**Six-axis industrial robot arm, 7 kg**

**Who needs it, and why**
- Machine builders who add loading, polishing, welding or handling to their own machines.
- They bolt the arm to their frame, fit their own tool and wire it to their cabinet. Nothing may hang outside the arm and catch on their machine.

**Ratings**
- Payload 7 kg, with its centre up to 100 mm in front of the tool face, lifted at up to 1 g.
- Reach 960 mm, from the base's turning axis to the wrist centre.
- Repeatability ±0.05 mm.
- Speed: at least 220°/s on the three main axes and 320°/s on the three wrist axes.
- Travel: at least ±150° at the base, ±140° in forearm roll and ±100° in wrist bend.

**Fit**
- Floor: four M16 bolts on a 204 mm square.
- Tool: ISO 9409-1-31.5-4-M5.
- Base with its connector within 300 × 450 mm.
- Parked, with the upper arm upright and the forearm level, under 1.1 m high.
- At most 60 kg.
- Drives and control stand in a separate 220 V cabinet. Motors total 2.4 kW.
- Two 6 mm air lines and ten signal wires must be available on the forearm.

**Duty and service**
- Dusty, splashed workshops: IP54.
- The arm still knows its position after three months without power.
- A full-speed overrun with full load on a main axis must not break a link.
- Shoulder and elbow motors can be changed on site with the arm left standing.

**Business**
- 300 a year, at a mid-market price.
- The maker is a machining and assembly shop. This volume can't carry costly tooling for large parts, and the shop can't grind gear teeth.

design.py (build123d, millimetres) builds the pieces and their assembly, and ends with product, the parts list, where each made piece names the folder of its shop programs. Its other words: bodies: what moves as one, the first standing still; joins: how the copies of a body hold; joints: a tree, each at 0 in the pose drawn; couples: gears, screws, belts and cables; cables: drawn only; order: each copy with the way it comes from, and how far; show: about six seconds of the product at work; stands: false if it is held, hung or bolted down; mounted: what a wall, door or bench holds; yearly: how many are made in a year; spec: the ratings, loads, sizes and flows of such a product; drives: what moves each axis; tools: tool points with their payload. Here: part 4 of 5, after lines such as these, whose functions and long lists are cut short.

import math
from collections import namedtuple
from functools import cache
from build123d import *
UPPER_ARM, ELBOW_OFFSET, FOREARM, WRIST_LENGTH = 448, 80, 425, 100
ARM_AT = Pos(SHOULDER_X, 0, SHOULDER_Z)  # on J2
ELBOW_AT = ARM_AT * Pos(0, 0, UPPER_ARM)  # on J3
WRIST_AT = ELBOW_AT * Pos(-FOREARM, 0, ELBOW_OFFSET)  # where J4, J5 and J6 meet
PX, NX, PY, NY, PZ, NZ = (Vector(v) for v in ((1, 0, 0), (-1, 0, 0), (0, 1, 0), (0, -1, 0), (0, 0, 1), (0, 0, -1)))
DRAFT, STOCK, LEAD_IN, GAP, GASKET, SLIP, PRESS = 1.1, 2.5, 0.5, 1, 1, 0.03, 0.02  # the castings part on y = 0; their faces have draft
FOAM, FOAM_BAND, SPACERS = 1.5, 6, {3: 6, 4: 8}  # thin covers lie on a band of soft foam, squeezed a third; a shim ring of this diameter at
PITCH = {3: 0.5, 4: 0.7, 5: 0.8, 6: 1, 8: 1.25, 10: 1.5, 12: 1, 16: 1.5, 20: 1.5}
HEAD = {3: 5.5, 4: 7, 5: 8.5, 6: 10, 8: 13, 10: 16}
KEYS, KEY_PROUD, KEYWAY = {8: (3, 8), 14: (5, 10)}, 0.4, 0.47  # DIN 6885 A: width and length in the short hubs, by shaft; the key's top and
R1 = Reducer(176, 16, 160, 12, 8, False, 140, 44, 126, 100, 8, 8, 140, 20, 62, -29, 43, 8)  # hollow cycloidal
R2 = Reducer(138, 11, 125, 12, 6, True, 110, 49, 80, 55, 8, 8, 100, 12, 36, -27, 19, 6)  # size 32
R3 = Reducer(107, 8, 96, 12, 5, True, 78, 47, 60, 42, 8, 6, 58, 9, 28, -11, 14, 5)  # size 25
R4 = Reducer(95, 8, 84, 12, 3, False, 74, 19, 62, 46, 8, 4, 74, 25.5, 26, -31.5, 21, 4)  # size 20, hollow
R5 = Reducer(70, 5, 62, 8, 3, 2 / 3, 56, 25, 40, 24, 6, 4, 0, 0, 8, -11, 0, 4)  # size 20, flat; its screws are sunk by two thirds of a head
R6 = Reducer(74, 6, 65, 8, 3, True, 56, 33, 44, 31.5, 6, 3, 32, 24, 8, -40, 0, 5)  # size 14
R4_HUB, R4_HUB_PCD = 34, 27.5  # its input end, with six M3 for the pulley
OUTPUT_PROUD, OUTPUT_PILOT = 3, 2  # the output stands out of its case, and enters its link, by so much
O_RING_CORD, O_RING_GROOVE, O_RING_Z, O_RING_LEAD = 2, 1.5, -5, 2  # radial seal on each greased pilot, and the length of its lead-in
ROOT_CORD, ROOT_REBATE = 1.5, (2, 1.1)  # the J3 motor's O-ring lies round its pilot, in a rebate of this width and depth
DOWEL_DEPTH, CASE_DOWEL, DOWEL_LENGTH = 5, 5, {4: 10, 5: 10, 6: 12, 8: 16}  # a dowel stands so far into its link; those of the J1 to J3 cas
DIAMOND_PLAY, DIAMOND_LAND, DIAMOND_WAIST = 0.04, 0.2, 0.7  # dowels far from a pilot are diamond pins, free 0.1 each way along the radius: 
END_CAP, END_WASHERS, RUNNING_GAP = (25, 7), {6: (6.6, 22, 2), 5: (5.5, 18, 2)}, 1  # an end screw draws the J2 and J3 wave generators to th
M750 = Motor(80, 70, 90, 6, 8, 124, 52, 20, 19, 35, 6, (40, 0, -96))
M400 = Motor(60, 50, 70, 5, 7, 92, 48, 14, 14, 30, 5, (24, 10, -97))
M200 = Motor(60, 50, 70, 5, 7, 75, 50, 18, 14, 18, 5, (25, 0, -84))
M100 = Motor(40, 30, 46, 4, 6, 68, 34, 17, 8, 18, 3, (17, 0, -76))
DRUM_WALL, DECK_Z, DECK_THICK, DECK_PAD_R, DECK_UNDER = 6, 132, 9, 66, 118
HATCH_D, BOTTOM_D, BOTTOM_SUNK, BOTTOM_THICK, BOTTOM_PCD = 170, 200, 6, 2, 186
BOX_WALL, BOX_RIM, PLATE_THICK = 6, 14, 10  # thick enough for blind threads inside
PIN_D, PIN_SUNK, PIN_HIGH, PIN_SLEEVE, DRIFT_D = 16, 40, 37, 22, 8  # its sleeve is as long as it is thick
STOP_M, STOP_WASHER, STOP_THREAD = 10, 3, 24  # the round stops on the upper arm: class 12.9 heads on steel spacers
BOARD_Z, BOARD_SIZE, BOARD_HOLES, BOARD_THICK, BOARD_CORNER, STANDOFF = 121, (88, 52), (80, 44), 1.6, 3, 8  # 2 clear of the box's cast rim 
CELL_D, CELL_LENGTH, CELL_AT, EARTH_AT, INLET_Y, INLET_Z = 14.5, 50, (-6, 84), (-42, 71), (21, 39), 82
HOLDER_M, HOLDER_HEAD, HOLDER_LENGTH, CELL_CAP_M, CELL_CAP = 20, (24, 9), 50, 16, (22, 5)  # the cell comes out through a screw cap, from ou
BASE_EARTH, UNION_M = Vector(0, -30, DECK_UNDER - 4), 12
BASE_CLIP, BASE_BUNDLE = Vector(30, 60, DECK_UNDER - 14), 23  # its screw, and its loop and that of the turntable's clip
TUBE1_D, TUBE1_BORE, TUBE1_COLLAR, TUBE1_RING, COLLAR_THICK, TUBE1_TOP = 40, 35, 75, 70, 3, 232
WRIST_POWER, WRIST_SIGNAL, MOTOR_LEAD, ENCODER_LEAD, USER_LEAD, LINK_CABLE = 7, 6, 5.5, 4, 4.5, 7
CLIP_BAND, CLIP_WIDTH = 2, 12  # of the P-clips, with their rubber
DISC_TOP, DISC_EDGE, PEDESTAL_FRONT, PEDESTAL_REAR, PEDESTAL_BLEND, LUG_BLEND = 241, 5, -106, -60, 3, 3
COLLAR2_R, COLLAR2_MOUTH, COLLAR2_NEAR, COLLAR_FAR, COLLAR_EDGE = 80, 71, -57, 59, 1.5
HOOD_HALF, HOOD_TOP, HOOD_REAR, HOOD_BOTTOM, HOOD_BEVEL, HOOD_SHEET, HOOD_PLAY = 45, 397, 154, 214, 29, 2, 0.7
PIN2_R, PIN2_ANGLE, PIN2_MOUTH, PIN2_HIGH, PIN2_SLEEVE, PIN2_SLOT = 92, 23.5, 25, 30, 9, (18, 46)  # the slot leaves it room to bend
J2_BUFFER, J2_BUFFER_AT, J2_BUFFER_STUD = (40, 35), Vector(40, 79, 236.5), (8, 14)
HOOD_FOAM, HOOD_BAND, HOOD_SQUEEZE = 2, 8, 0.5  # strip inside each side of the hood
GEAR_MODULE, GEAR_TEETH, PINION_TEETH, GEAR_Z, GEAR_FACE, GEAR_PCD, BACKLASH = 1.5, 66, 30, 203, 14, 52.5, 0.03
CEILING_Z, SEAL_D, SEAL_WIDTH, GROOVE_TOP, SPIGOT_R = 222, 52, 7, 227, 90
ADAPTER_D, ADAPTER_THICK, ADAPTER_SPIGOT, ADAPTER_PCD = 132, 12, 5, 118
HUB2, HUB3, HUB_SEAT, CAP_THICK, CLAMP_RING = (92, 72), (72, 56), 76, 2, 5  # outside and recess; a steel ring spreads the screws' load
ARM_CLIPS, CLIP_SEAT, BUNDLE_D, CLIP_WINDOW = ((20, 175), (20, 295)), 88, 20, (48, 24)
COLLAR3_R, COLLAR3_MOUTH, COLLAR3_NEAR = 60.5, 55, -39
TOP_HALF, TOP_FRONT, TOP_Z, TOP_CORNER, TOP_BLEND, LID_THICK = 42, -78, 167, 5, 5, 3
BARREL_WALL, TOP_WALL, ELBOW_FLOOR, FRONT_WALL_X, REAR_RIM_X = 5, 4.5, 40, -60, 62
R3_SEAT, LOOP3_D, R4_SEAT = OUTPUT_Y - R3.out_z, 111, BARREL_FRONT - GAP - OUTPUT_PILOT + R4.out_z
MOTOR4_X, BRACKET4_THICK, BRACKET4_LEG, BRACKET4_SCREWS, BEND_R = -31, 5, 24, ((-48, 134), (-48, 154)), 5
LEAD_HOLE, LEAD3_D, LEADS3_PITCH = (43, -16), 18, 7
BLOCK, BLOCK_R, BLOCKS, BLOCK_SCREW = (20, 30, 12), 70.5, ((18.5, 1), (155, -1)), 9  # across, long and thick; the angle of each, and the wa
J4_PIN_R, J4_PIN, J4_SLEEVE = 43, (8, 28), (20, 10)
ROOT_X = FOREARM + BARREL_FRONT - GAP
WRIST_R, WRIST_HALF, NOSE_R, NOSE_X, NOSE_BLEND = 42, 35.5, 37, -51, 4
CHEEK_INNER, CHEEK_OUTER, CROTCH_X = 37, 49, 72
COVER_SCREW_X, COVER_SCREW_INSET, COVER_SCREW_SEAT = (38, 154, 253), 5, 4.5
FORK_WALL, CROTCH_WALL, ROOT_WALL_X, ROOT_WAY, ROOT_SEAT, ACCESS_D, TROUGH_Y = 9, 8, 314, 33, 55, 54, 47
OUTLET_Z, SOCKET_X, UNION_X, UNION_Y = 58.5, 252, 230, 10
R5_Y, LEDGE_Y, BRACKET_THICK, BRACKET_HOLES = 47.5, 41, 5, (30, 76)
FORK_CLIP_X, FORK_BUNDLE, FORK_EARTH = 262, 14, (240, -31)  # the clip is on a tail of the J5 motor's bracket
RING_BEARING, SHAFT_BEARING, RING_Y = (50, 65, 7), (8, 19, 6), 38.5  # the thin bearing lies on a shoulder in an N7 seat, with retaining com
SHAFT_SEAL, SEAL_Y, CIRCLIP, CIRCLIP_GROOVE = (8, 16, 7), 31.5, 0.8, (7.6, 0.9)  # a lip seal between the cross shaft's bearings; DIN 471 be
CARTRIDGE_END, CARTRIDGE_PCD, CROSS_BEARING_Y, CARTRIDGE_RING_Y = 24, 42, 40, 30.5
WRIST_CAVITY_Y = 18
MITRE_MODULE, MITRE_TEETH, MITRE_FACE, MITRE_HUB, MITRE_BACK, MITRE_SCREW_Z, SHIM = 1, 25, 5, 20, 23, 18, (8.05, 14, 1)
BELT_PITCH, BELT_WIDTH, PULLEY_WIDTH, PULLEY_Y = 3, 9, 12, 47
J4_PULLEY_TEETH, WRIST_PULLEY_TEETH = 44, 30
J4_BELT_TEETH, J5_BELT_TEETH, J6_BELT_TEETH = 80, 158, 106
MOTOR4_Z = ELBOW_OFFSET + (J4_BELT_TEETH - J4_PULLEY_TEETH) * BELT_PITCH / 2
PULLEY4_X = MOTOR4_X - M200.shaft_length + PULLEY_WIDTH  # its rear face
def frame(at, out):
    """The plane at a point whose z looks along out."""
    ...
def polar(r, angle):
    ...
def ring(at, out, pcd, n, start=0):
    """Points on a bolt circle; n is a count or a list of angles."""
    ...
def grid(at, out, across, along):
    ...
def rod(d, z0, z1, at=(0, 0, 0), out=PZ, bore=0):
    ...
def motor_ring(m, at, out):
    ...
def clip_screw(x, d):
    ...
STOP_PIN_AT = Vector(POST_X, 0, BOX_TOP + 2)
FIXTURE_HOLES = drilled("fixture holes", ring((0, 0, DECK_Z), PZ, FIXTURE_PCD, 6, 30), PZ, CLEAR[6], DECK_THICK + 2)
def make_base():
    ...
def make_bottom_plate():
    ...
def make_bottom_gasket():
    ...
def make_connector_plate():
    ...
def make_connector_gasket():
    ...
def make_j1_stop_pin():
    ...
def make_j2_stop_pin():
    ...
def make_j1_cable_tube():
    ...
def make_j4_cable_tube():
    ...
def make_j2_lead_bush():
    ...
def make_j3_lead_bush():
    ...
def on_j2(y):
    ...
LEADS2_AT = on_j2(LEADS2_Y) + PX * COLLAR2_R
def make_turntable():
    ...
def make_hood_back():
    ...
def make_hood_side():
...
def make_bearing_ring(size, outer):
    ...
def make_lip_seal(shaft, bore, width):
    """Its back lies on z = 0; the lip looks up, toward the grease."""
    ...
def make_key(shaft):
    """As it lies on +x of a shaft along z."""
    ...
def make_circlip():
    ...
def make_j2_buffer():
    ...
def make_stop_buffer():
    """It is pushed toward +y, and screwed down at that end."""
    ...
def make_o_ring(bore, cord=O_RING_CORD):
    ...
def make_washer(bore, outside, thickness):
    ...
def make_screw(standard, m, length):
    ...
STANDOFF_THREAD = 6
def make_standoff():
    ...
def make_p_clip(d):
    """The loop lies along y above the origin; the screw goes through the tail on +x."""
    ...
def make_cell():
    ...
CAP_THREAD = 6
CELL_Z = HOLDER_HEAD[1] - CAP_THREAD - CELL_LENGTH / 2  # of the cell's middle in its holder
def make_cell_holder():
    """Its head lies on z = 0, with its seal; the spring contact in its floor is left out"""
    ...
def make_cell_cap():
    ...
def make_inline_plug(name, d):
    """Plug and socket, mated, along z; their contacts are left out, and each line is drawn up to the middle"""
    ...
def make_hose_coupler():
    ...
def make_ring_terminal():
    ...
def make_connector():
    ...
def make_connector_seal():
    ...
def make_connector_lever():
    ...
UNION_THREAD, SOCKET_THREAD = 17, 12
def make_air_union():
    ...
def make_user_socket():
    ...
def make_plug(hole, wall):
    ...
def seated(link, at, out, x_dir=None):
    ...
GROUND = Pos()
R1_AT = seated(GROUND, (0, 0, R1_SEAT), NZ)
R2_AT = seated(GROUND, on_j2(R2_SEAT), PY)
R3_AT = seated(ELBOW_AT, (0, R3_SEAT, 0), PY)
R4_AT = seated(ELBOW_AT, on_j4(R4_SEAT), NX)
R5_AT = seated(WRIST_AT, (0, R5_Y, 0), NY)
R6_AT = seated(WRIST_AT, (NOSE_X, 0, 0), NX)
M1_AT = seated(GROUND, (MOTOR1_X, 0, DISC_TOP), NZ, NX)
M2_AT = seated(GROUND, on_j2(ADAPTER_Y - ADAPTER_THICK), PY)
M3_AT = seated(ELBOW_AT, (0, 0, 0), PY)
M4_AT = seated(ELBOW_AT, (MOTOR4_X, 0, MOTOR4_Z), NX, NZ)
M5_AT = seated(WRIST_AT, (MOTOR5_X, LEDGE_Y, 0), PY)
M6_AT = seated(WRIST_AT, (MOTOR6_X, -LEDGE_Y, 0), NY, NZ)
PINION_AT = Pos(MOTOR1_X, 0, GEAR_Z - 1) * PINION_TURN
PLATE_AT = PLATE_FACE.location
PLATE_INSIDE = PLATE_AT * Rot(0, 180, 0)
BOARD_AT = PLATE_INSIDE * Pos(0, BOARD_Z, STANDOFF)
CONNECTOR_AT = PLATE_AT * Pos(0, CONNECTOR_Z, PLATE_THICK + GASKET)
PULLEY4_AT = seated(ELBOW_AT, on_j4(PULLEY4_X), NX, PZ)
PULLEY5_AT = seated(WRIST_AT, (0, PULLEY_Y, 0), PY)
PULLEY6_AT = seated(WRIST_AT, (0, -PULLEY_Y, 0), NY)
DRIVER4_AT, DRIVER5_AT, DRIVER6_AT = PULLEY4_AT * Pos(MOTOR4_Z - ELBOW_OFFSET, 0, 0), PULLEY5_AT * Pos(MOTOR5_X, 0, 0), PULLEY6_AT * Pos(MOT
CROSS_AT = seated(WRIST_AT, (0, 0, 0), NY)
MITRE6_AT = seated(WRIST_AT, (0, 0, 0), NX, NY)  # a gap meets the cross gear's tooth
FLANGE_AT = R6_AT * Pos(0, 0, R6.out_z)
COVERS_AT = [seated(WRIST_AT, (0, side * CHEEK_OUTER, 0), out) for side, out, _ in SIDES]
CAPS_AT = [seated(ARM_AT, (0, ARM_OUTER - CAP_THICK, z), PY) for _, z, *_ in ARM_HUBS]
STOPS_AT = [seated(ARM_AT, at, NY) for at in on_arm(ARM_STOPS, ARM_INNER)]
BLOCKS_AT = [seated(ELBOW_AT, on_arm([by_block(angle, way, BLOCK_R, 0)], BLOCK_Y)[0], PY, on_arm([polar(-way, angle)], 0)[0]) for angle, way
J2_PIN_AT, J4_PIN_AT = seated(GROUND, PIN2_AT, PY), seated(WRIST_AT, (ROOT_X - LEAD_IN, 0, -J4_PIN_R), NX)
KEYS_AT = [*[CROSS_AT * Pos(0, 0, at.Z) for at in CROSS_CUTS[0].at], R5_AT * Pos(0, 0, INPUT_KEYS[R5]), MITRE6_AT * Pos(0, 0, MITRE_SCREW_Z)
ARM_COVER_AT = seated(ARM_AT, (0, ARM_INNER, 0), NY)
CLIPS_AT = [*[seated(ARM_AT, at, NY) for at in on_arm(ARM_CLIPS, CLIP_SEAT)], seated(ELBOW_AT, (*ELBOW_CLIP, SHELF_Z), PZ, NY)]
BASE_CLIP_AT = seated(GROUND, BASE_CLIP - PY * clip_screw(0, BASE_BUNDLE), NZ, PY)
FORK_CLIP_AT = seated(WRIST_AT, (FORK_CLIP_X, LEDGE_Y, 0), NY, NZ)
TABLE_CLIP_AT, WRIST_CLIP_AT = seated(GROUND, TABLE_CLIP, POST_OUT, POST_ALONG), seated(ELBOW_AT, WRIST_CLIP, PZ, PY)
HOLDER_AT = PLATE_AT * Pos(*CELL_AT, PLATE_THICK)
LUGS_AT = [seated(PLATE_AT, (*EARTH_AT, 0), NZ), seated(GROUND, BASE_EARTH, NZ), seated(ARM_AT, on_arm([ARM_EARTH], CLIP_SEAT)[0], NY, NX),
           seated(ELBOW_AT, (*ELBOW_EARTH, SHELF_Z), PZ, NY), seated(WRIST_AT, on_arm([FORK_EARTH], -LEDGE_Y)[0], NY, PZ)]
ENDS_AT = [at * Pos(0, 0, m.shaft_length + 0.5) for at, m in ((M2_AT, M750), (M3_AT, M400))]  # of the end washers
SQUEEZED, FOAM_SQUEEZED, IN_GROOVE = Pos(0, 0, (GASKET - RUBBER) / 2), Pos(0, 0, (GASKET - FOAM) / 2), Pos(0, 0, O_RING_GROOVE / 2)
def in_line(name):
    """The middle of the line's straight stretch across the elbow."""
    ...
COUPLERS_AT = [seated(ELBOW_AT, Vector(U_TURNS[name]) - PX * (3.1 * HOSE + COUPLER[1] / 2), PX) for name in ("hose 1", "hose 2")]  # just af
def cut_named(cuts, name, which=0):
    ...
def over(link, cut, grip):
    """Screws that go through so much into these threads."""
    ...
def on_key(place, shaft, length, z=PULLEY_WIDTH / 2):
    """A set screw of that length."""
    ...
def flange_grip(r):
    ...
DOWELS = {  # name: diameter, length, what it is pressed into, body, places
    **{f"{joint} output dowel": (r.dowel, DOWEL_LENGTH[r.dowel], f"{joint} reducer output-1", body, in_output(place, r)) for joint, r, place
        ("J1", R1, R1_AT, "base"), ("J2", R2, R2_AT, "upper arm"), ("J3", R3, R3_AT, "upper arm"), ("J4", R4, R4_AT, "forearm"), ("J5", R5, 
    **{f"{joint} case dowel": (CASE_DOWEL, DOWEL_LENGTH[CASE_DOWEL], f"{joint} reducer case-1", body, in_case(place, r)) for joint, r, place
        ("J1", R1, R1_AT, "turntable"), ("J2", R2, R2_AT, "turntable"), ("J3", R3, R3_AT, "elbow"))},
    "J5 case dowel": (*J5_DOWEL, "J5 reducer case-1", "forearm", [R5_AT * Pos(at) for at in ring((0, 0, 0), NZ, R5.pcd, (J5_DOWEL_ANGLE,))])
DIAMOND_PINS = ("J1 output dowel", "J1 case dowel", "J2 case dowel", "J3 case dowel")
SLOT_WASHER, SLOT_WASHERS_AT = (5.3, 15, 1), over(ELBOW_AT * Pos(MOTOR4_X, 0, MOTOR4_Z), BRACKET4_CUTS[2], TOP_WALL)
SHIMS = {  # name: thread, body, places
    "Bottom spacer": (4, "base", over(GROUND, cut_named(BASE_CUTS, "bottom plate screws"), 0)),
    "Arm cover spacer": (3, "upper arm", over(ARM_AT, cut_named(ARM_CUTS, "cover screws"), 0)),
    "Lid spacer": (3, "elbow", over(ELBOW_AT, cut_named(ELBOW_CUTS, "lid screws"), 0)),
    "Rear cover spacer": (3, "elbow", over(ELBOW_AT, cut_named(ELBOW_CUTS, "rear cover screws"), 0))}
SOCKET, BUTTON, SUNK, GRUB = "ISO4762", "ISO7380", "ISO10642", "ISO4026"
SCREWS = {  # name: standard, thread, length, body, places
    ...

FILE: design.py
    "J4 motor screw": (SOCKET, 5, 12, "elbow", over(ELBOW_AT * Pos(MOTOR4_X, 0, MOTOR4_Z), BRACKET4_CUTS[1], M200.flange)),
    "J4 tension screw": (BUTTON, 5, 12, "elbow", [at * Pos(0, 0, SLOT_WASHER[2]) for at in SLOT_WASHERS_AT]),
    "Lid screw": (SUNK, 3, 10, "elbow", over(ELBOW_AT, cut_named(ELBOW_CUTS, "lid screws"), GASKET + LID_THICK)),
    "Rear cover screw": (SUNK, 3, 10, "elbow", over(ELBOW_AT, cut_named(ELBOW_CUTS, "rear cover screws"), GASKET + LID_THICK)),
    "Elbow clip screw": (BUTTON, 4, 8, "elbow", [CLIPS_AT[2] * Pos(clip_screw(0, BUNDLE_D), 0, CLIP_BAND)]),
    "Wrist clip screw": (BUTTON, 4, 8, "elbow", over(ELBOW_AT, cut_named(ELBOW_CUTS, "wrist clip screw"), CLIP_BAND)),
    "Elbow earth screw": (BUTTON, 4, 6, "elbow", [LUGS_AT[3] * Pos(0, 0, 1)]),
    "J4 pulley screw": (SOCKET, 3, 14, "J4 input", [PULLEY4_AT * frame(at, NZ).location for at in ring((0, 0, 0), NZ, R4_HUB_PCD, 6)]),
    "J4 rotor set screw": (GRUB, 3, 5, "J4 rotor", on_key(DRIVER4_AT, M200.shaft, 5)),
    "J4 output screw": (SOCKET, 4, 20, "forearm", over(R4_AT, output_threads(R4), ROOT_X - OUTPUT_PILOT - ROOT_WALL_X)),
    "J5 flange screw": (SOCKET, 3, 8, "forearm", over(WRIST_AT, cut_named(FOREARM_CUTS, "J5 flange screws"), flange_grip(R5))),
    "J5 motor screw": (SOCKET, 5, 12, "forearm", [M5_AT * frame(at, NZ).location for at in motor_ring(M200, NZ * M200.flange, NZ)]),
    "J6 motor screw": (SOCKET, 4, 10, "forearm", [M6_AT * frame(at, NZ).location for at in motor_ring(M100, NZ * M100.flange, NZ)]),
    "J5 tension screw": (SOCKET, 4, 12, "forearm", over(WRIST_AT, cut_named(FOREARM_CUTS, "bracket screws", 0), BRACKET_THICK)),
    "J6 tension screw": (SOCKET, 4, 12, "forearm", over(WRIST_AT, cut_named(FOREARM_CUTS, "bracket screws", 1), BRACKET_THICK)),
    "Forearm clip screw": (SOCKET, 4, 8, "forearm", [FORK_CLIP_AT * Pos(clip_screw(0, FORK_BUNDLE), 0, CLIP_BAND)]),
    "Forearm earth screw": (BUTTON, 4, 8, "forearm", [LUGS_AT[4] * Pos(0, 0, 1)]),
    "Far cover screw": (SOCKET, 3, 10, "forearm", over(WRIST_AT, cut_named(FOREARM_CUTS, "cover screws", 0), GASKET + COVER_SCREW_SEAT)),
    "Near cover screw": (SOCKET, 3, 10, "forearm", over(WRIST_AT, cut_named(FOREARM_CUTS, "cover screws", 1), GASKET + COVER_SCREW_SEAT)),
    "J5 input set screw": (GRUB, 3, 5, "J5 input", on_key(PULLEY5_AT, R5.shaft, 5)),
    "J5 rotor set screw": (GRUB, 3, 3, "J5 rotor", on_key(DRIVER5_AT, M200.shaft, 3)),
    "J6 rotor set screw": (GRUB, 3, 5, "J6 rotor", on_key(DRIVER6_AT, M100.shaft, 5)),
    "Cross pulley set screw": (GRUB, 3, 5, "cross shaft", on_key(PULLEY6_AT, SHAFT_BEARING[0], 5)),
    "Cross gear set screw": (GRUB, 3, 4, "cross shaft", on_key(CROSS_AT, SHAFT_BEARING[0], 4, MITRE_SCREW_Z)),
    "J6 gear set screw": (GRUB, 3, 4, "J6 input", on_key(MITRE6_AT, R6.shaft, 4, MITRE_SCREW_Z)),
    "J5 output screw": (SOCKET, 4, 12, "wrist", over(R5_AT, output_threads(R5), R5_OUTPUT_Y - WRIST_CAVITY_Y)),
    "Cartridge screw": (SOCKET, 3, 14, "wrist", over(WRIST_AT, cut_named(WRIST_CUTS, "cartridge screws"), CARTRIDGE_TOP - WRIST_HALF - CARTRIDGE_CUTS[0].head[1])),
    "J6 flange screw": (SOCKET, 3, 10, "wrist", over(WRIST_AT, cut_named(WRIST_CUTS, "J6 flange screws"), flange_grip(R6))),
    "Wrist grease plug": (GRUB, 8, 8, "wrist", [seated(WRIST_AT, out * (WRIST_R - 0.5), out) for out in GREASE_PORTS.values()]),
    "Tool flange screw": (SOCKET, 3, 16, "flange", over(R6_AT, output_threads(R6), FLANGE_LENGTH - FLANGE_CUTS[0].head[1]))}


def screws(name):
    standard, m, length, _, places = SCREWS[name]
    return [place * make_screw(standard, m, length) for place in places]


def dowels(name):
    d, length, _, _, places = DOWELS[name]
    return [place * (make_diamond_pin if name in DIAMOND_PINS else make_dowel)(d, length) for place in places]


def spacers(name):
    m, _, places = SHIMS[name]
    return [place * make_washer(m + 0.1, SPACERS[m], GASKET) for place in places]


if __name__ == "__main__":
    motor_750, rotor_750, motor_200, rotor_200 = make_motor(M750), make_rotor(M750), make_motor(M200), make_rotor(M200)
    buffer, hood_side, side_cover, side_gasket, union = make_stop_buffer(), make_hood_side(), make_side_cover(), make_side_gasket(), make_air_union()
    standoff, harness_clip, mitre_gear, small_pulley = make_standoff(), make_p_clip(BUNDLE_D), make_mitre_gear(), make_pulley(WRIST_PULLEY_TEETH, M100.shaft)
    shaft_outer, shaft_inner = make_bearing_ring(SHAFT_BEARING, True), make_bearing_ring(SHAFT_BEARING, False)
    hood_gasket, end_cap, key, coupler = make_hood_gasket(), make_end_cap(), make_key(SHAFT_BEARING[0]), make_hose_coupler()
    on_shaft = Pos(0, 0, PULLEY_WIDTH - M200.shaft_length)
    assembly = Compound(children=[
        GROUND * make_base(),  # Base-1
        Pos(0, 0, BOTTOM_SUNK - GASKET) * FOAM_SQUEEZED * make_bottom_gasket(),  # Bottom gasket-1
        Pos(0, 0, BOTTOM_SUNK - GASKET - BOTTOM_THICK) * make_bottom_plate(),  # Bottom plate-1
        PLATE_AT * Pos(0, 0, -GASKET) * SQUEEZED * make_connector_gasket(),  # Connector gasket-1
        PLATE_AT * make_connector_plate(),  # Connector plate-1
        CONNECTOR_AT * Pos(0, 0, -GASKET) * make_connector_seal(),  # Connector seal-1
        CONNECTOR_AT * make_connector(),  # Main connector-1
        CONNECTOR_AT * make_connector_lever(),  # Connector lever-1
        *[PLATE_INSIDE * Pos(at) * standoff for at in grid((0, BOARD_Z, 0), PZ, *BOARD_HOLES)],  # Standoff
        BOARD_AT * make_battery_board(),  # Battery board-1
        HOLDER_AT * make_cell_holder(),  # Cell holder-1
        HOLDER_AT * Pos(0, 0, HOLDER_HEAD[1]) * make_cell_cap(),  # Cell cap-1
        HOLDER_AT * Pos(0, 0, CELL_Z) * make_cell(),  # Encoder cell-1
        *[at * make_ring_terminal() for at in LUGS_AT],  # Earth lug
        BASE_CLIP_AT * make_p_clip(BASE_BUNDLE),  # Base clip-1
        *[PLATE_AT * Pos(y, INLET_Z, PLATE_THICK) * union for y in INLET_Y],  # Air union
        *[at * make_washer(STOP_M + 0.5, HEAD[STOP_M], STOP_WASHER) for at in STOPS_AT],  # Stop washer
        *[at * buffer for at in BLOCKS_AT],  # Stop buffer
        Pos(STOP_PIN_AT) * make_j1_stop_pin(),  # J1 stop pin-1
        Pos(STOP_PIN_AT) * rod(PIN_SLEEVE, PIN_HIGH - PIN_SLEEVE, PIN_HIGH, bore=PIN_D - 0.4),  # Stop sleeve-1
        Pos(0, 0, DECK_UNDER - CLAMP_RING) * make_j1_clamp_ring(),  # J1 clamp ring-1
        Pos(0, 0, DECK_Z - COLLAR_THICK) * make_j1_cable_tube(),  # J1 cable tube-1
        seated(GROUND, (0, 0, DECK_Z), NZ) * IN_GROOVE * make_o_ring(O_RINGS["Tube"]),  # Tube O ring-1
        TABLE_CLIP_AT * make_p_clip(BASE_BUNDLE),  # Turntable clip-1
        *[Pos(at - PZ) * make_plug(FIXTURE_HOLES.size, DECK_THICK) for at in FIXTURE_HOLES.at],  # Deck plug
        R1_AT * make_reducer_case(R1),  # J1 reducer case-1
        R1_AT * make_reducer_output(R1),  # J1 reducer output-1
        R1_AT * make_reducer_input(R1),  # J1 reducer input-1
        R1_AT * Pos(0, 0, O_RING_Z) * make_o_ring(O_RINGS["J1"]),  # J1 O ring-1
        Pos(0, 0, GEAR_Z) * make_j1_centre_gear(),  # J1 centre gear-1
        PINION_AT * make_j1_pinion(),  # J1 pinion-1
        GROUND * make_turntable(),  # Turntable-1
        seated(GROUND, (0, 0, CEILING_Z + SEAL_WIDTH), NZ) * make_lip_seal(TUBE1_D, SEAL_D, SEAL_WIDTH),  # Lip seal-1
        J2_PIN_AT * make_j2_stop_pin(),  # J2 stop pin-1
        J2_PIN_AT * rod(PIN_SLEEVE, PIN2_HIGH - PIN2_SLEEVE, PIN2_HIGH, bore=PIN_D - 0.4),  # J2 stop sleeve-1
        Pos(J2_BUFFER_AT) * make_j2_buffer(),  # J2 buffer-1
        seated(GROUND, LEADS2_AT - PX * 3, NX) * make_j2_lead_bush(),  # J2 lead bush-1
        M1_AT * motor_750,  # Motor 750 W-1
        *[at * IN_GROOVE * make_o_ring(O_RINGS["Motor"]) for at in (M1_AT, M2_AT)],  # Motor O ring
        seated(PINION_AT, (0, 0, DISC_TOP - GEAR_Z + 1), NZ) * rotor_750,  # Rotor 750 W-1
        GROUND * make_hood_back(),  # Hood back-1
        *[seated(GROUND, (0, y, 0), NY) * hood_side for y in (HOOD_HALF, HOOD_SHEET - HOOD_HALF)],  # Hood side
        *[seated(GROUND, (0, y, 0), NY) * hood_gasket for y in (HOOD_HALF - HOOD_SHEET, HOOD_SHEET + HOOD_FOAM - HOOD_HALF)],  # Hood gasket
        seated(GROUND, on_j2(COLLAR_FAR), PY) * make_j2_seam_seal(),  # J2 seam seal-1
        R2_AT * make_reducer_case(R2),  # J2 reducer case-1
        R2_AT * make_reducer_output(R2),  # J2 reducer output-1
        R2_AT * make_reducer_input(R2),  # J2 reducer input-1
        R2_AT * Pos(0, 0, O_RING_Z) * make_o_ring(O_RINGS["J2"]),  # J2 O ring-1
        M2_AT * make_j2_motor_adapter(),  # J2 motor adapter-1
        M2_AT * Pos(0, 0, ADAPTER_THICK) * IN_GROOVE * make_o_ring(O_RINGS["Adapter"]),  # Adapter O ring-1
        ENDS_AT[0] * make_washer(*END_WASHERS[M750.m]),  # J2 end washer-1
        ENDS_AT[1] * make_washer(*END_WASHERS[M400.m]),  # J3 end washer-1
        *[at * Pos(0, 0, r.out_z - LEAD_IN) * end_cap for at, r in ((R2_AT, R2), (R3_AT, R3))],  # End cap
        M2_AT * motor_750,  # Motor 750 W-2
        M2_AT * rotor_750,  # Rotor 750 W-2
        seated(GROUND, on_j2(COLLAR2_NEAR), NY) * make_j2_plug_cover(),  # J2 plug cover-1
        ARM_AT * make_upper_arm(),  # Upper arm-1
        ARM_COVER_AT * FOAM_SQUEEZED * make_arm_gasket(),  # Arm gasket-1
        ARM_COVER_AT * Pos(0, 0, GASKET) * make_arm_cover(),  # Arm cover-1
        seated(ARM_AT, (0, HUB_SEAT, 0), PY) * make_j2_clamp_ring(),  # J2 clamp ring-1
        seated(ARM_AT, (0, HUB_SEAT, UPPER_ARM), PY) * make_j3_clamp_ring(),  # J3 clamp ring-1
        CAPS_AT[0] * make_j2_hub_cap(),  # J2 hub cap-1
        CAPS_AT[1] * make_j3_hub_cap(),  # J3 hub cap-1
        *[at * harness_clip for at in CLIPS_AT],  # Harness clip
        ELBOW_AT * make_elbow_housing(),  # Elbow housing-1
        seated(ELBOW_AT, (0, COLLAR_FAR, 0), PY) * make_j3_seam_seal(),  # J3 seam seal-1
        R3_AT * make_reducer_case(R3),  # J3 reducer case-1
        R3_AT * make_reducer_output(R3),  # J3 reducer output-1
        R3_AT * make_reducer_input(R3),  # J3 reducer input-1
        R3_AT * Pos(0, 0, O_RING_Z) * make_o_ring(O_RINGS["J3"]),  # J3 O ring-1
        seated(ELBOW_AT, (*LEAD_HOLE, ELBOW_FLOOR - 2), NZ) * make_j3_lead_bush(),  # J3 lead bush-1
        M3_AT * make_motor(M400),  # Motor 400 W-1
        M3_AT * Pos(0, 0, ROOT_REBATE[1] / 2) * make_o_ring(M400.pilot, ROOT_CORD),  # J3 motor O ring-1
        M3_AT * make_rotor(M400),  # Rotor 400 W-1
        seated(ELBOW_AT, (0, COLLAR3_NEAR, 0), NY) * make_j3_plug_cover(),  # J3 plug cover-1
        R4_AT * make_reducer_case(R4),  # J4 reducer case-1
        R4_AT * make_reducer_output(R4),  # J4 reducer output-1
        seated(ELBOW_AT, on_j4(R4_SEAT - R4.flange), NX, NZ) * make_j4_stop_ring(),  # J4 stop ring-1
        PULLEY4_AT * Pos(0, 0, PULLEY4_X - R4_SEAT) * make_reducer_input(R4),  # J4 reducer input-1
        PULLEY4_AT * make_pulley(J4_PULLEY_TEETH, R4.bore),  # J4 input pulley-1
        DRIVER4_AT * make_pulley(J4_PULLEY_TEETH, M200.shaft),  # J4 motor pulley-1
        PULLEY4_AT * make_belt(J4_BELT_TEETH, J4_PULLEY_TEETH),  # J4 belt-1
        M4_AT * motor_200,  # Motor 200 W-1
        DRIVER4_AT * on_shaft * rotor_200,  # Rotor 200 W-1
        ELBOW_AT * Pos(MOTOR4_X, 0, MOTOR4_Z) * make_j4_motor_bracket(),  # J4 motor bracket-1
        *[at * make_washer(*SLOT_WASHER) for at in SLOT_WASHERS_AT],  # Slot washer
        WRIST_CLIP_AT * make_p_clip(FORK_BUNDLE),  # Wrist lead clip-1
        in_line("power") * make_inline_plug("power", WRIST_POWER),  # Wrist power connector-1
        in_line("signal") * make_inline_plug("signal", WRIST_SIGNAL),  # Wrist signal connector-1
        *[at * coupler for at in COUPLERS_AT],  # Hose coupler
        ELBOW_AT * Pos(0, 0, TOP_Z) * FOAM_SQUEEZED * make_lid_gasket(),  # Lid gasket-1

        ELBOW_AT * LID_FACE.location * make_elbow_lid(),  # Elbow lid-1
        ELBOW_AT * REAR_FACE.location * Pos(0, 0, -GASKET) * FOAM_SQUEEZED * make_rear_gasket(),  # Rear gasket-1
        ELBOW_AT * REAR_FACE.location * make_elbow_rear_cover(),  # Elbow rear cover-1
        WRIST_AT * make_forearm_fork(),  # Forearm fork-1
        J4_PIN_AT * make_dowel(*J4_PIN),  # J4 stop pin-1
        J4_PIN_AT * rod(J4_SLEEVE[0], LEAD_IN, LEAD_IN + J4_SLEEVE[1], bore=J4_PIN[0] - 0.3),  # J4 stop sleeve-1
        seated(WRIST_AT, (ROOT_X - OUTPUT_PILOT - COLLAR_THICK, 0, 0), PX) * make_j4_cable_tube(),  # J4 cable tube-1
        seated(WRIST_AT, (CROTCH_X, 0, 0), NX) * make_plug(ACCESS_D, CROTCH_WALL),  # Access plug-1
        *[WRIST_AT * Pos(UNION_X, side * UNION_Y, OUTLET_Z) * union for side in (1, -1)],  # Air union
        WRIST_AT * Pos(SOCKET_X, 0, OUTLET_Z) * make_user_socket(),  # User socket-1
        *[at * SQUEEZED * side_gasket for at in COVERS_AT],  # Side gasket
        *[at * Pos(0, 0, GASKET) * side_cover for at in COVERS_AT],  # Side cover
        R5_AT * make_reducer_case(R5),  # J5 reducer case-1
        R5_AT * make_reducer_output(R5),  # J5 reducer output-1
        R5_AT * make_reducer_input(R5),  # J5 reducer input-1
        R5_AT * Pos(0, 0, R5.out_z) * IN_GROOVE * make_o_ring(O_RINGS["J5"]),  # J5 O ring-1
        PULLEY5_AT * small_pulley,  # Wrist pulley-1
        DRIVER5_AT * make_pulley(WRIST_PULLEY_TEETH, M200.shaft),  # J5 motor pulley-1
        PULLEY5_AT * make_belt(J5_BELT_TEETH, WRIST_PULLEY_TEETH),  # J5 belt-1
        M5_AT * motor_200,  # Motor 200 W-2
        M5_AT * rotor_200,  # Rotor 200 W-2
        M5_AT * make_j5_motor_bracket(),  # J5 motor bracket-1
        FORK_CLIP_AT * make_p_clip(FORK_BUNDLE),  # Forearm clip-1
        PULLEY6_AT * small_pulley,  # Wrist pulley-2
        DRIVER6_AT * small_pulley,  # Wrist pulley-3
        PULLEY6_AT * make_belt(J6_BELT_TEETH, WRIST_PULLEY_TEETH),  # J6 belt-1
        M6_AT * make_motor(M100),  # Motor 100 W-1
        DRIVER6_AT * on_shaft * make_rotor(M100),  # Rotor 100 W-1
        DRIVER6_AT * on_shaft * make_j6_motor_bracket(),  # J6 motor bracket-1
        WRIST_AT * make_wrist_body(),  # Wrist body-1
        CROSS_AT * make_bearing_cartridge(),  # Bearing cartridge-1
        CROSS_AT * Pos(0, 0, CARTRIDGE_RING_Y) * make_o_ring(O_RINGS["Cartridge"]),  # Cartridge O ring-1
        CROSS_AT * Pos(0, 0, RING_Y) * make_bearing_ring(RING_BEARING, True),  # Wrist bearing outer ring-1
        CROSS_AT * Pos(0, 0, RING_Y) * make_bearing_ring(RING_BEARING, False),  # Wrist bearing inner ring-1
        *[CROSS_AT * Pos(0, 0, y) * shaft_outer for y in (CARTRIDGE_END, CROSS_BEARING_Y)],  # Shaft bearing outer ring
        *[CROSS_AT * Pos(0, 0, y) * shaft_inner for y in (CARTRIDGE_END, CROSS_BEARING_Y)],  # Shaft bearing inner ring
        CROSS_AT * make_cross_shaft(),  # Cross shaft-1
        seated(CROSS_AT, PZ * (SEAL_Y + SHAFT_SEAL[2]), NZ) * make_lip_seal(*SHAFT_SEAL),  # Cross shaft seal-1
        CROSS_AT * Pos(0, 0, CARTRIDGE_FACE) * make_circlip(),  # Circlip-1
        *[at * key for at in KEYS_AT],  # Shaft key
        MITRE6_AT * Pos(0, 0, MITRE_BACK) * make_washer(*SHIM),  # Shim ring-1
        *[at * mitre_gear for at in (CROSS_AT, MITRE6_AT)],  # Mitre gear
        R6_AT * make_reducer_case(R6),  # J6 reducer case-1
        R6_AT * make_reducer_output(R6),  # J6 reducer output-1
        MITRE6_AT * Pos(0, 0, -NOSE_X) * make_reducer_input(R6),  # J6 reducer input-1
        R6_AT * Pos(0, 0, O_RING_Z) * make_o_ring(O_RINGS["J6"]),  # J6 O ring-1
        FLANGE_AT * make_tool_flange(),  # Tool flange-1
        *dowels("J1 output dowel"),  # J1 output dowel
        *dowels("J2 output dowel"),  # J2 output dowel
        *dowels("J3 output dowel"),  # J3 output dowel
        *dowels("J4 output dowel"),  # J4 output dowel
        *dowels("J5 output dowel"),  # J5 output dowel
        *dowels("J6 output dowel"),  # J6 output dowel
        *dowels("J1 case dowel"),  # J1 case dowel
        *dowels("J2 case dowel"),  # J2 case dowel
        *dowels("J3 case dowel"),  # J3 case dowel
        *dowels("J5 case dowel"),  # J5 case dowel
        *spacers("Bottom spacer"),  # Bottom spacer
        *spacers("Arm cover spacer"),  # Arm cover spacer
        *spacers("Lid spacer"),  # Lid spacer
        *spacers("Rear cover spacer"),  # Rear cover spacer
        *screws("Bottom plate screw"),  # Bottom plate screw
        *screws("J1 output screw"),  # J1 output screw
        *screws("Connector plate screw"),  # Connector plate screw
        *screws("Connector screw"),  # Connector screw
        *screws("Board screw"),  # Board screw
        *screws("Plate earth screw"),  # Plate earth screw
        *screws("Base earth screw"),  # Base earth screw
        *screws("Base clip screw"),  # Base clip screw
        *screws("J1 flange screw"),  # J1 flange screw
        *screws("Turntable clip screw"),  # Turntable clip screw
        *screws("Centre gear screw"),  # Centre gear screw
        *screws("Pinion set screw"),  # Pinion set screw
        *screws("J1 motor screw"),  # J1 motor screw
        *screws("J1 grease plug"),  # J1 grease plug
        *screws("Fixture plug"),  # Fixture plug
        *screws("J2 flange screw"),  # J2 flange screw
        *screws("Adapter screw"),  # Adapter screw
        *screws("J2 motor screw"),  # J2 motor screw
        *screws("J2 end screw"),  # J2 end screw
        *screws("Hood top screw"),  # Hood top screw
        *screws("Hood rear screw"),  # Hood rear screw
        *screws("J2 plug cover screw"),  # J2 plug cover screw
        *screws("J3 plug cover screw"),  # J3 plug cover screw
        *screws("J2 output screw"),  # J2 output screw
        *screws("J3 output screw"),  # J3 output screw
        *screws("Hub cap screw"),  # Hub cap screw
        *screws("Arm cover screw"),  # Arm cover screw
        *screws("Arm stop screw"),  # Arm stop screw
        *screws("Arm earth screw"),  # Arm earth screw
        *screws("Harness clip screw"),  # Harness clip screw
        *screws("J3 flange screw"),  # J3 flange screw
        *screws("J3 motor screw"),  # J3 motor screw
        *screws("J3 end screw"),  # J3 end screw
        *screws("Stop buffer screw"),  # Stop buffer screw
        *screws("J4 flange screw"),  # J4 flange screw
        *screws("J4 motor screw"),  # J4 motor screw
        *screws("J4 tension screw"),  # J4 tension screw
        *screws("Lid screw"),  # Lid screw
        *screws("Rear cover screw"),  # Rear cover screw
        *screws("Elbow clip screw"),  # Elbow clip screw
        *screws("Wrist clip screw"),  # Wrist clip screw
        *screws("Elbow earth screw"),  # Elbow earth screw
        *screws("J4 pulley screw"),  # J4 pulley screw
        *screws("J4 rotor set screw"),  # J4 rotor set screw
        *screws("J4 output screw"),  # J4 output screw
        *screws("J5 flange screw"),  # J5 flange screw
        *screws("J5 motor screw"),  # J5 motor screw
        *screws("J6 motor screw"),  # J6 motor screw
        *screws("J5 tension screw"),  # J5 tension screw
        *screws("J6 tension screw"),  # J6 tension screw
        *screws("Forearm clip screw"),  # Forearm clip screw
        *screws("Forearm earth screw"),  # Forearm earth screw
        *screws("Far cover screw"),  # Far cover screw
        *screws("Near cover screw"),  # Near cover screw
        *screws("J5 input set screw"),  # J5 input set screw
        *screws("J5 rotor set screw"),  # J5 rotor set screw
        *screws("J6 rotor set screw"),  # J6 rotor set screw
        *screws("Cross pulley set screw"),  # Cross pulley set screw
        *screws("Cross gear set screw"),  # Cross gear set screw
        *screws("J6 gear set screw"),  # J6 gear set screw
        *screws("J5 output screw"),  # J5 output screw
        *screws("Cartridge screw"),  # Cartridge screw
        *screws("J6 flange screw"),  # J6 flange screw
        *screws("Wrist grease plug"),  # Wrist grease plug
        *screws("Tool flange screw"),  # Tool flange screw
    ])


# ================================================================ The product
WHITE = "#f2f2f0 paint"


def made(material, finish):
    return {"material": material, "finish": finish}


def bought(name, finish, material, grams, threads=(), **more):
    return {"bought": name, "finish": finish, "material": material, "grams": grams, **({"threads": list(threads)} if threads else {}), **more}


def threads(cut):
    return [{"male": False, "d": cut.m, "pitch": PITCH[cut.m], "from": at, "to": at - cut.out * cut.depth} for at in cut.at]


def thread(male, m, z0, z1):
    return {"male": male, "d": m, "pitch": PITCH[m], "from": [0, 0, z0], "to": [0, 0, z1]}


def reducer(joint, r, name, grams, finish="grey steel"):
    name += ", with locating holes"
    return {f"{joint} reducer case": bought(name, finish, "alloy steel", grams[0]),
            f"{joint} reducer output": bought(name, finish, "bearing steel", grams[1], threads(output_threads(r))),
            f"{joint} reducer input": bought(name, "bright steel", "alloy steel", grams[2], threads(GEAR_THREADS if r is R1 else PULLEY_THREADS) if r in HOLLOW else ())}


def servo(watts, m, torque, amps, grams):
    ends = f"shaft {m.shaft} x {m.shaft_length} " + ("with key, tapped end and oil seal" if m in DIRECT.values() else "with key, shortened to order")
    name = f"AC servo motor {watts} W, 220 V {amps} A, {torque} N m, 6000 rpm top, frame {m.frame}, {m.length + m.cap_length} long, {ends}, IP65, with 24 V brake and 23-bit absolute encoder"
    return {f"Motor {watts} W": bought(name, "#1b1b1b paint", "aluminium", 0.78 * grams),
            f"Rotor {watts} W": bought(name, "bright steel", "steel", 0.22 * grams, threads(end_thread(m)) if m in DIRECT.values() else ())}


def p_clip(d, grams):
    return bought(f"P-clip {d} mm, band 12 wide, rubber-lined steel, M4", "zinc steel", "steel", grams)


def pulley(teeth, bore, grams):
    return bought(f"timing pulley HTD 3M, {teeth} teeth, 9 mm belt, no hub, bore {bore} with keyway and set screw hole", "aluminium", "aluminium 6061", grams, threads(pulley_thread(teeth, bore)))


def belt(teeth):
    return bought(f"timing belt HTD 3M, 9 wide, endless, {teeth * BELT_PITCH} long, {teeth} teeth", "black rubber", "rubber", round(0.06 * teeth), flexible=True)


MADE = {
    **{name: made("aluminium A356", WHITE) for name in ("Base", "Turntable", "Upper arm", "Elbow housing", "Forearm fork", "Side cover", "Wrist body")},
    **{name: made("aluminium 5052-H32", WHITE) for name in ("Hood back", "Hood side", "Arm cover", "J2 hub cap", "J3 hub cap", "Elbow lid", "Elbow rear cover", "Bottom plate", "Connector plate")},
    **{name: made("mild steel S235", "zinc steel") for name in ("J4 motor bracket", "J5 motor bracket", "J6 motor bracket")},
    **{name: made("structural steel S355", "zinc steel") for name in ("J1 stop pin", "J2 stop pin", "J1 clamp ring", "J2 clamp ring", "J3 clamp ring")},
    **{name: made("rubber NBR", "#e8e8e4 rubber") for name in ("Connector gasket", "Side gasket")},  # 50 Shore A
    **{name: made("felt", "#d9d9d4 felt") for name in ("J2 seam seal", "J3 seam seal")},
    **{name: made("foam", "#e8e8e4 rubber") for name in ("Hood gasket", "Bottom gasket", "Arm gasket", "Lid gasket", "Rear gasket")},  # soft closed-cell silicone, 50 kPa at a third
    **{name: made("case-hardening steel 16MnCr5", "bright steel") for name in ("J1 centre gear", "J1 pinion")},
    "J1 cable tube": made("stainless steel 304", "stainless steel"),
    "J4 cable tube": made("aluminium 6061-T6", "anodised aluminium"),
    "J4 stop ring": made("alloy steel 42CrMo4", "blackened steel"),
    "J2 motor adapter": made("aluminium 6061-T6", WHITE),
    **{name: made("aluminium 6061-T6", WHITE) for name in ("J2 plug cover", "J3 plug cover")},
    "Bearing cartridge": made("steel C45", "bright steel"),
    "Cross shaft": made("alloy steel 42CrMo4", "bright steel"),
    "Tool flange": made("alloy steel 42CrMo4", "#77797c nickel"),
    "Battery board": made("FR4", "green"),
    **{name: made("TPE", "black rubber") for name in ("J2 lead bush", "J3 lead bush")}}
CONNECTOR_NAME = "heavy-duty connector size 16B, bulkhead housing with lever, insert 72 x 10 A 250 V and earth, IP65"
HOLDER_NAME = f"panel holder for one AA cell, M{HOLDER_M} x 1.5, with screw cap, seals, protection fuse, lead and plug, IP65"
PLATED = ("Arm stop screw", "Connector screw", "Adapter screw", "Far cover screw", "Near cover screw", "J1 grease plug", "Wrist grease plug")
RING_BEARING_NAME = "thin section bearing 50 x 65 x 7, radial, sealed, 6.1 kN"
BOUGHT = {
    **reducer("J1", R1, "hollow cycloidal reducer size 27C, 36 to 1, 265 N m rated, 662 peak, bore 43", (4750, 1650, 2100)),
    **reducer("J2", R2, "strain wave reducer, high-torque unit 32, 120 to 1, 178 N m at 2000 rpm, 281 continuous, 459 peak, crossed roller output", (2000, 650, 550)),
    **reducer("J3", R3, "strain wave reducer, high-torque unit 25, 80 to 1, 82 N m rated, 178 peak, crossed roller output", (900, 350, 250)),
    **reducer("J4", R4, "strain wave reducer, hollow unit 20, 50 to 1, 25 N m rated, 56 peak, bore 21", (1000, 160, 170)),
    **reducer("J5", R5, "strain wave reducer, flat unit 20, 80 to 1, 24 N m rated, 51 peak, with keywayed input shaft", (290, 190, 85)),
    **reducer("J6", R6, "strain wave reducer, high-torque unit 14, 80 to 1, 10 N m rated, 30 peak, with keywayed input shaft", (390, 130, 80), "#77797c nickel"),
    **servo(750, M750, 2.39, 4.8, 2900), **servo(400, M400, 1.27, 2.8, 1600), **servo(200, M200, 0.64, 1.6, 1150), **servo(100, M100, 0.32, 1.1, 620),
    **{f"{joint} O ring": {"bought": f"ORING {bore:g}x{O_RING_CORD}", "material": "rubber NBR"} for joint, bore in O_RINGS.items()},
    "J3 motor O ring": {"bought": f"ORING {M400.pilot}x{ROOT_CORD}", "material": "rubber NBR"},
    "Lip seal": bought("rotary shaft seal 40 x 52 x 7, type A, nbr", "black rubber", "rubber NBR", 12),
    "Cross shaft seal": bought("rotary shaft seal {} x {} x {}, type A, fkm".format(*SHAFT_SEAL), "black rubber", "rubber FKM", 2),
    "Circlip": bought("shaft circlip DIN 471 8 x 0.8, groove 7.6 x 0.9", "blackened spring steel", "spring steel", 0.2, flexible=True),
    "Shaft key": bought("parallel key DIN6885 A {0} x {0} x {1}, steel C45".format(*KEYS[SHAFT_BEARING[0]]), "bright steel", "steel C45", 0.5),
    "J4 input pulley": bought(f"timing pulley HTD 3M, {J4_PULLEY_TEETH} teeth, 9 mm belt, no hub, bore {R4.bore}, recessed and drilled to order", "aluminium", "aluminium 6061", 27),
    "J4 motor pulley": pulley(J4_PULLEY_TEETH, M200.shaft, 38),
    "J5 motor pulley": pulley(WRIST_PULLEY_TEETH, M200.shaft, 14), "Wrist pulley": pulley(WRIST_PULLEY_TEETH, M100.shaft, 18),
    "J4 belt": belt(J4_BELT_TEETH), "J5 belt": belt(J5_BELT_TEETH), "J6 belt": belt(J6_BELT_TEETH),
    "Mitre gear": bought("mitre gear module 1, 25 teeth, bore 8 with keyway, hardened and lapped", "blackened steel", "alloy steel", 30, threads(MITRE_THREAD)),
    "Wrist bearing outer ring": bought(RING_BEARING_NAME, "ground steel", "bearing steel", 31),
    "Wrist bearing inner ring": bought(RING_BEARING_NAME, "ground steel", "bearing steel", 21),
    "Shaft bearing outer ring": {"bought": "BEARING 698"}, "Shaft bearing inner ring": {"bought": "BEARING 698"},  # 2RS: the outer one runs on its own grease
    "Shim ring": bought("shim ring DIN 988 8 x 14 x 1", "bright steel", "steel", 1),
    "Main connector": bought(CONNECTOR_NAME, "#85888a paint", "aluminium", 260), "Connector lever": bought(CONNECTOR_NAME, "stainless steel", "stainless steel", 60),
    "Connector seal": bought("flange gasket for a size 16B bulkhead housing", "black rubber", "rubber NBR", 2),
    "Standoff": bought("male-female hexagon standoff M3 x 8 + 6, brass", "brass", "brass", 2, [thread(True, 3, 0, -STANDOFF_THREAD), thread(False, 3, STANDOFF, STANDOFF - STANDOFF_THREAD)]),
    "Encoder cell": bought("primary lithium cell ER14505, 3.6 V 2.6 Ah", "#5a3d91 plastic", "steel", 18),
    "Cell holder": bought(HOLDER_NAME, "black plastic", "PA6", 12, [thread(True, HOLDER_M, 0, -PLATE_THICK), thread(False, CELL_CAP_M, HOLDER_HEAD[1], HOLDER_HEAD[1] - CAP_THREAD - 1)]),
    "Cell cap": bought(HOLDER_NAME, "black plastic", "PA6", 4, [thread(True, CELL_CAP_M, 0, -CAP_THREAD)]),
    "Base clip": p_clip(BASE_BUNDLE, 10), "Turntable clip": p_clip(BASE_BUNDLE, 10), "Harness clip": p_clip(BUNDLE_D, 9), "Wrist lead clip": p_clip(FORK_BUNDLE, 7), "Forearm clip": p_clip(FORK_BUNDLE, 7),
    "Wrist power connector": bought("in-line plug and socket, keyed and latched, 12 poles, 3 mm pitch, 600 V 7 A", "black plastic", "PA6", 6),
    "Wrist signal connector": bought("in-line plug and socket, keyed and latched, 20 poles, 2 mm pitch, 125 V 2 A", "white plastic", "PA6", 5),
    "Hose coupler": bought("push-in straight coupler, 6 mm tube, 10 bar", "black plastic", "acetal (POM)", 3),
    "Earth lug": bought("ring terminal M4, for one or two wires of 1.5 mm2", "tin", "copper", 1),
    "Air union": bought("push-in bulkhead union M12 x 1, 6 mm tube, 10 bar", "#8b8d90 nickel", "brass", 14, [thread(True, UNION_M, 0, -UNION_THREAD)]),
    "User socket": bought("circular connector, 12 pins, panel, M16 x 1.5, 30 V 1.5 A, IP67", "#8b8d90 nickel", "brass", 28, [thread(True, 16, 0, -SOCKET_THREAD)]),
    "End cap": bought(f"sealing end cap VK {END_CAP[0]} x {END_CAP[1]}, nbr on steel", "black rubber", "rubber NBR", 4),
    "Stop sleeve": bought(f"polyurethane tube {PIN_SLEEVE} x {PIN_D}, 90 Shore A, cut {PIN_SLEEVE} long", "#ececea plastic", "TPU", 5),
    "J2 stop sleeve": bought(f"polyurethane tube {PIN_SLEEVE} x {PIN_D}, 90 Shore A, cut {PIN2_SLEEVE} long", "#ececea plastic", "TPU", 2),
    "J4 stop sleeve": bought(f"polyurethane tube {J4_SLEEVE[0]} x {J4_PIN[0]}, 95 Shore A, cut {J4_SLEEVE[1]} long", "#ececea plastic", "TPU", 3),
    "J4 stop pin": bought("hardened dowel pin {} m6 x {}, steel, ISO 8734".format(*J4_PIN), "ground steel", "bearing steel", 11),
    "J2 buffer": bought("polyurethane stop buffer {} x {}, 95 Shore A, on a steel base with stud M{} x {}".format(*J2_BUFFER, *J2_BUFFER_STUD), "#ececea plastic", "TPU", 78,
                        [thread(True, J2_BUFFER_STUD[0], 0, -J2_BUFFER_STUD[1])]),
    "Stop buffer": bought("polyurethane block {} x {} x {}, 95 Shore A, counterbored for M4".format(*BLOCK), "#ececea plastic", "TPU", 8),
    **{f"{joint} end washer": bought(f"extra large washer ISO7094 M{m.m}, {END_WASHERS[m.m][1]} x {END_WASHERS[m.m][2]}, steel", "bright steel", "steel", m.m - 1)
       for joint, m in (("J2", M750), ("J3", M400))},
    "Access plug": bought(f"barbed push-in plug for a {ACCESS_D} mm bore", "white plastic", "LDPE", 6),
    "Deck plug": bought(f"barbed push-in sealing plug for a {FIXTURE_HOLES.size} mm bore", "black rubber", "rubber NBR", 0.5),
    "Stop washer": bought(f"steel spacer M{STOP_M} x {STOP_WASHER}, plain, outside {HEAD[STOP_M]}", "zinc steel", "steel", 2.7),
    **{name: bought(f"shim ring DIN 988 {m} x {SPACERS[m]} x {GASKET}", "bright steel", "steel", 0.2) for name, (m, _, _) in SHIMS.items()},
    "Slot washer": bought("large or penny washer ISO7093 M5, 15 x 1, zinc steel", "zinc steel", "steel", 1.2),
    **{name: bought(f"diamond locating pin, shank {d} m6, {length} long, head {d - DIAMOND_PLAY:g} x {DOWEL_DEPTH}, hardened and ground", "ground steel", "bearing steel", round(0.005 * d * d * length, 1))
       if name in DIAMOND_PINS else {"bought": f"ISO2338 {d}x{length}"} for name, (d, length, *_) in DOWELS.items()},
    **{name: {"bought": f"{standard} M{m}x{length}", **({"finish": "zinc steel"} if standard in (BUTTON, SUNK) or name in PLATED else {})}
       for name, (standard, m, length, _, _) in SCREWS.items()}}


SETS = {**DOWELS, **SHIMS, **SCREWS}  # each row ends in its body and its places


def copies(*names):
    """A name with a number is that copy; a set's name is all of its copies; any other is the piece's first."""
    return [copy for name in names for copy in
            ([name] if name[-1].isdigit() and name[-2] == "-" or name[0] == "@" else [f"{name}-{k + 1}" for k in range(len(SETS[name][-1]) if name in SETS else 1)])]


STOP_WASHERS, STOP_BUFFERS = ([f"{name}-{k}" for k in (1, 2)] for name in ("Stop washer", "Stop buffer"))
PLUGS, COUPLERS = ["Wrist power connector-1", "Wrist signal connector-1"], ["Hose coupler-1", "Hose coupler-2"]
BODIES = {
    "base": ["Base"],
    "turntable": ["Turntable", "J1 reducer case", "J1 O ring", "Lip seal", "Motor 750 W-1", "Hood back", "Hood side-1", "Hood side-2",
                  "J2 reducer case", "J2 O ring", "J2 motor adapter", "Motor 750 W-2", "J2 plug cover", "J2 lead bush", "Turntable clip", "J2 stop pin", "J2 stop sleeve", "J2 buffer",
                  "Motor O ring-1", "Motor O ring-2", "Adapter O ring", "Hood gasket-1", "Hood gasket-2", "J2 seam seal"],
    "J1 input": ["J1 reducer input", "J1 centre gear"],
    "J1 rotor": ["Rotor 750 W-1", "J1 pinion"],
    "J2 rotor": ["Rotor 750 W-2", "J2 reducer input", "J2 end washer"],
    "upper arm": ["Upper arm", "J2 reducer output", "J3 reducer output", "Arm cover", "J2 hub cap", "J3 hub cap", "Harness clip-1", "Harness clip-2", "Earth lug-3",
                  "Arm gasket", "J2 clamp ring", "J3 clamp ring", "End cap-1", "End cap-2", *STOP_WASHERS],
    "elbow": ["Elbow housing", "J3 reducer case", "J3 O ring", "Motor 400 W", "J4 reducer case", "Motor 200 W-1", "J4 motor bracket", "J4 belt",
              "Lid gasket", "Elbow lid", "Rear gasket", "Elbow rear cover", "J3 plug cover", "J3 lead bush", "Slot washer-1", "Slot washer-2",
              "J3 motor O ring", "J3 seam seal", "Harness clip-3", "Earth lug-4", "J4 stop ring", "Wrist lead clip", *STOP_BUFFERS, *PLUGS, *COUPLERS],
    "J3 rotor": ["Rotor 400 W", "J3 reducer input", "J3 end washer"],
    "J4 input": ["J4 reducer input", "J4 input pulley"],
    "J4 rotor": ["Rotor 200 W-1", "J4 motor pulley"],
    "forearm": ["Forearm fork", "J4 reducer output", "J4 cable tube", "Access plug", "Air union-3", "Air union-4", "User socket", "Side gasket-1", "Side gasket-2", "Side cover-1", "Side cover-2",
                "J5 reducer case", "Motor 200 W-2", "J5 motor bracket", "J5 belt", "Motor 100 W", "J6 motor bracket", "J6 belt", "Wrist bearing outer ring", "Forearm clip", "Earth lug-5",
                "J4 stop pin", "J4 stop sleeve"],
    "J5 input": ["J5 reducer input", "Wrist pulley-1", "Shaft key-3"],
    "J5 rotor": ["Rotor 200 W-2", "J5 motor pulley"],
    "J6 rotor": ["Rotor 100 W", "Wrist pulley-3"],
    "wrist": ["Wrist body", "J5 reducer output", "J5 O ring", "Bearing cartridge", "Cartridge O ring", "Wrist bearing inner ring",
              "Shaft bearing outer ring-1", "Shaft bearing outer ring-2", "Cross shaft seal", "J6 reducer case", "J6 O ring"],
    "cross shaft": ["Cross shaft", "Shaft bearing inner ring-1", "Shaft bearing inner ring-2", "Circlip", "Mitre gear-1", "Wrist pulley-2", "Shaft key-1", "Shaft key-2"],
    "J6 input": ["J6 reducer input", "Mitre gear-2", "Shim ring", "Shaft key-4"],
    "flange": ["Tool flange", "J6 reducer output"]}


def hinge(name, on, moves, place, axis, limits=None):
    return {"name": name, "type": "hinge", "on": on, "moves": moves, "at": place.position, "axis": axis, **({"range": limits} if limits else {})}


def unit(follows, joint, ratio, other):
    return {"follows": follows, "drive": joint, "ratio": ratio, "between": copies(f"{joint} reducer input", f"{joint} reducer {other}"), "unit": True}


def drive(joint, watts, copy, rated, peak, speed, **more):
    return {"joint": joint, "by": [f"Motor {watts} W-{copy}", f"Rotor {watts} W-{copy}"], "rated": rated, "peak": peak, "speed": speed, "brake": True, **more}


def put(way, travel, *names):
    return {"put": copies(*names), "from": way, "travel": travel}


def group(name, first, *steps):
    return {"group": name, "steps": [{"put": copies(*first)}, *steps]}


def reducer_parts(joint):
    return [f"{joint} reducer {part}" for part in ("case", "output", "input")]


def wound(name):  # an endless belt is slipped over its pulleys while the motor is loose
    return {"put": copies(name), "in_place": "wound"}


PINION_FLANK, DECK_PLUGS = Vector(*polar(-1, 180 / PINION_TEETH)), [f"Deck plug-{k + 1}" for k in range(len(FIXTURE_HOLES.at))]
GASKETS = {"Bottom gasket-1": "Bottom plate-1", "Connector gasket-1": "Connector plate-1", "Arm gasket-1": "Arm cover-1", "Lid gasket-1": "Elbow lid-1", "Rear gasket-1": "Elbow rear cover-1",
           **{f"{gasket}-{k}": f"{cover}-{k}" for gasket, cover in (("Side gasket", "Side cover"), ("Hood gasket", "Hood side")) for k in (1, 2)},
           "J2 seam seal-1": "Turntable-1", "J3 seam seal-1": "Elbow housing-1"}  # what each is stuck to
# The harness is drawn up through J1 once the turntable is on, and clipped there before the J1 motor goes in. Its two loops come preformed: each is laid round its reducer, and the tail fed along the arm, before that link is bolted on.
# The other clips, the bushes and the earth lugs follow through the open windows, and the covers last. The J2 and J3 end screws go in through the arm's hubs, as they do at a change of motor.
# The cross shaft takes its inner bearing first, and a sleeve on that bearing's outer ring pushes both into the cartridge; a sleeve on both rings of the outer bearing follows, with the shaft's end on the anvil.
ORDER = [
    group("J1 reducer", reducer_parts("J1"), put(PZ, 40, "J1 O ring"), put(PZ, 20, "J1 centre gear"), put(PZ, 30, "Centre gear screw"), put(NZ, 20, "J1 output dowel"), put(PZ, 20, "J1 case dowel")),
    group("turntable", ["Turntable"], put(NZ, 70, "Lip seal"), put(NZ, 70, "Fixture plug"), put(NZ, 70, "@J1 reducer"), put(NZ, 70, "J1 flange screw"), put(PZ, 20, "J1 grease plug-1"), put(PY, 25, "J1 grease plug-2"),
          put(PY, 10, "J2 seam seal"), put(PY, 75, "J2 stop pin"), put(PY, 15, "J2 stop sleeve"), put(PZ, 20, "J2 buffer")),
    group("J1 motor", ["Motor 750 W-1", "Rotor 750 W-1"], put(NZ, 45, "J1 pinion"), put(PINION_FLANK, 40, "Pinion set screw")),
    group("J2 reducer", reducer_parts("J2"), put(NY, 20, "J2 O ring"), put(PY, 20, "J2 output dowel"), put(NY, 20, "J2 case dowel")),
    group("J3 reducer", reducer_parts("J3"), put(NY, 20, "J3 O ring"), put(PY, 20, "J3 output dowel"), put(NY, 20, "J3 case dowel")),
    group("J4 reducer", reducer_parts("J4"), put(PX, 20, "J4 input pulley"), put(PX, 25, "J4 pulley screw"), put(NX, 20, "J4 output dowel")),
    group("J4 motor", ["Motor 200 W-1", "Rotor 200 W-1"], put(NX, 25, "J4 motor bracket"), put(PX, 110, "J4 motor screw"), put(NX, 25, "J4 motor pulley"), put(PZ, 30, "J4 rotor set screw")),
    group("elbow", ["Elbow housing"], put(PY, 20, *STOP_BUFFERS), put(PY, 25, "Stop buffer screw"), put(PY, 10, "J3 seam seal"), put(PY, 70, "@J3 reducer"), put(PY, 60, "J3 flange screw"),
          put(NY, 50, "J3 motor O ring"), put(NY, 90, "Motor 400 W", "Rotor 400 W"), put(NY, 130, "J3 motor screw"), put(NX, 70, "@J4 reducer"), put(NX, 30, "J4 stop ring"), put(NX, 40, "J4 flange screw")),
    group("fork", ["Forearm fork"], put(PX, 20, "J4 cable tube"), put(PX, 35, "J4 stop pin"), put(PX, 15, "J4 stop sleeve"), put(PZ, 30, "Air union-3", "Air union-4", "User socket"), put(NY, 20, "Wrist bearing outer ring", "Wrist bearing inner ring")),
    group("cross shaft", ["Cross shaft"], put(NY, 45, "Shaft bearing outer ring-1", "Shaft bearing inner ring-1")),
    group("cartridge", ["Bearing cartridge"], put(PY, 20, "Cartridge O ring"), put(NY, 20, "Cross shaft seal"),
          put(PY, 50, "@cross shaft"), put(NY, 25, "Shaft bearing outer ring-2", "Shaft bearing inner ring-2"), put(NY, 20, "Circlip"), put(PX, 35, "Shaft key-1", "Shaft key-2"), put(NY, 20, "Wrist pulley-2"), put(PX, 35, "Cross pulley set screw"),
          put(PY, 20, "Mitre gear-1"), put(PX, 35, "Cross gear set screw")),
    group("wrist", ["Wrist body"], put(PY, 20, "J5 O ring"), put(PX, 20, "Wrist grease plug-2")),
    group("J5 reducer", reducer_parts("J5"), put(PX, 40, "Shaft key-3"), put(PY, 20, "Wrist pulley-1"), put(PX, 40, "J5 input set screw"), put(NY, 20, "J5 output dowel"), put(NY, 25, "J5 case dowel")),
    group("J6 reducer", reducer_parts("J6"), put(PX, 50, "J6 O ring"), put(PX, 20, "Shim ring"), put(NY, 40, "Shaft key-4"), put(PX, 20, "Mitre gear-2"), put(NY, 45, "J6 gear set screw"), put(NX, 20, "J6 output dowel")),
    group("J5 motor", ["Motor 200 W-2", "Rotor 200 W-2"], put(PY, 25, "J5 motor bracket"), put(NY, 110, "J5 motor screw"), put(PY, 20, "J5 motor pulley"), put(PX, 40, "J5 rotor set screw")),
    group("J6 motor", ["Motor 100 W", "Rotor 100 W"], put(NY, 25, "J6 motor bracket"), put(PY, 100, "J6 motor screw"), put(NY, 20, "Wrist pulley-3"), put(PX, 40, "J6 rotor set screw")),
    group("hood", ["Hood back"], put(PY, 10, "Hood side-1"), put(NY, 10, "Hood side-2"), put(NY, 10, "Hood gasket-1"), put(PY, 10, "Hood gasket-2")),
    group("arm cover", ["Arm cover"], put(PY, 10, "Arm gasket"), put(PY, 10, "Arm cover spacer")), group("lid", ["Elbow lid"], put(NZ, 10, "Lid gasket"), put(NZ, 10, "Lid spacer")),
    group("rear cover", ["Elbow rear cover"], put(NX, 10, "Rear gasket"), put(NX, 10, "Rear cover spacer")),
    group("far cover", ["Side cover-1"], put(NY, 10, "Side gasket-1")), group("near cover", ["Side cover-2"], put(PY, 10, "Side gasket-2")),
    group("bottom plate", ["Bottom plate"], put(PZ, 10, "Bottom gasket"), put(PZ, 10, "Bottom spacer")),
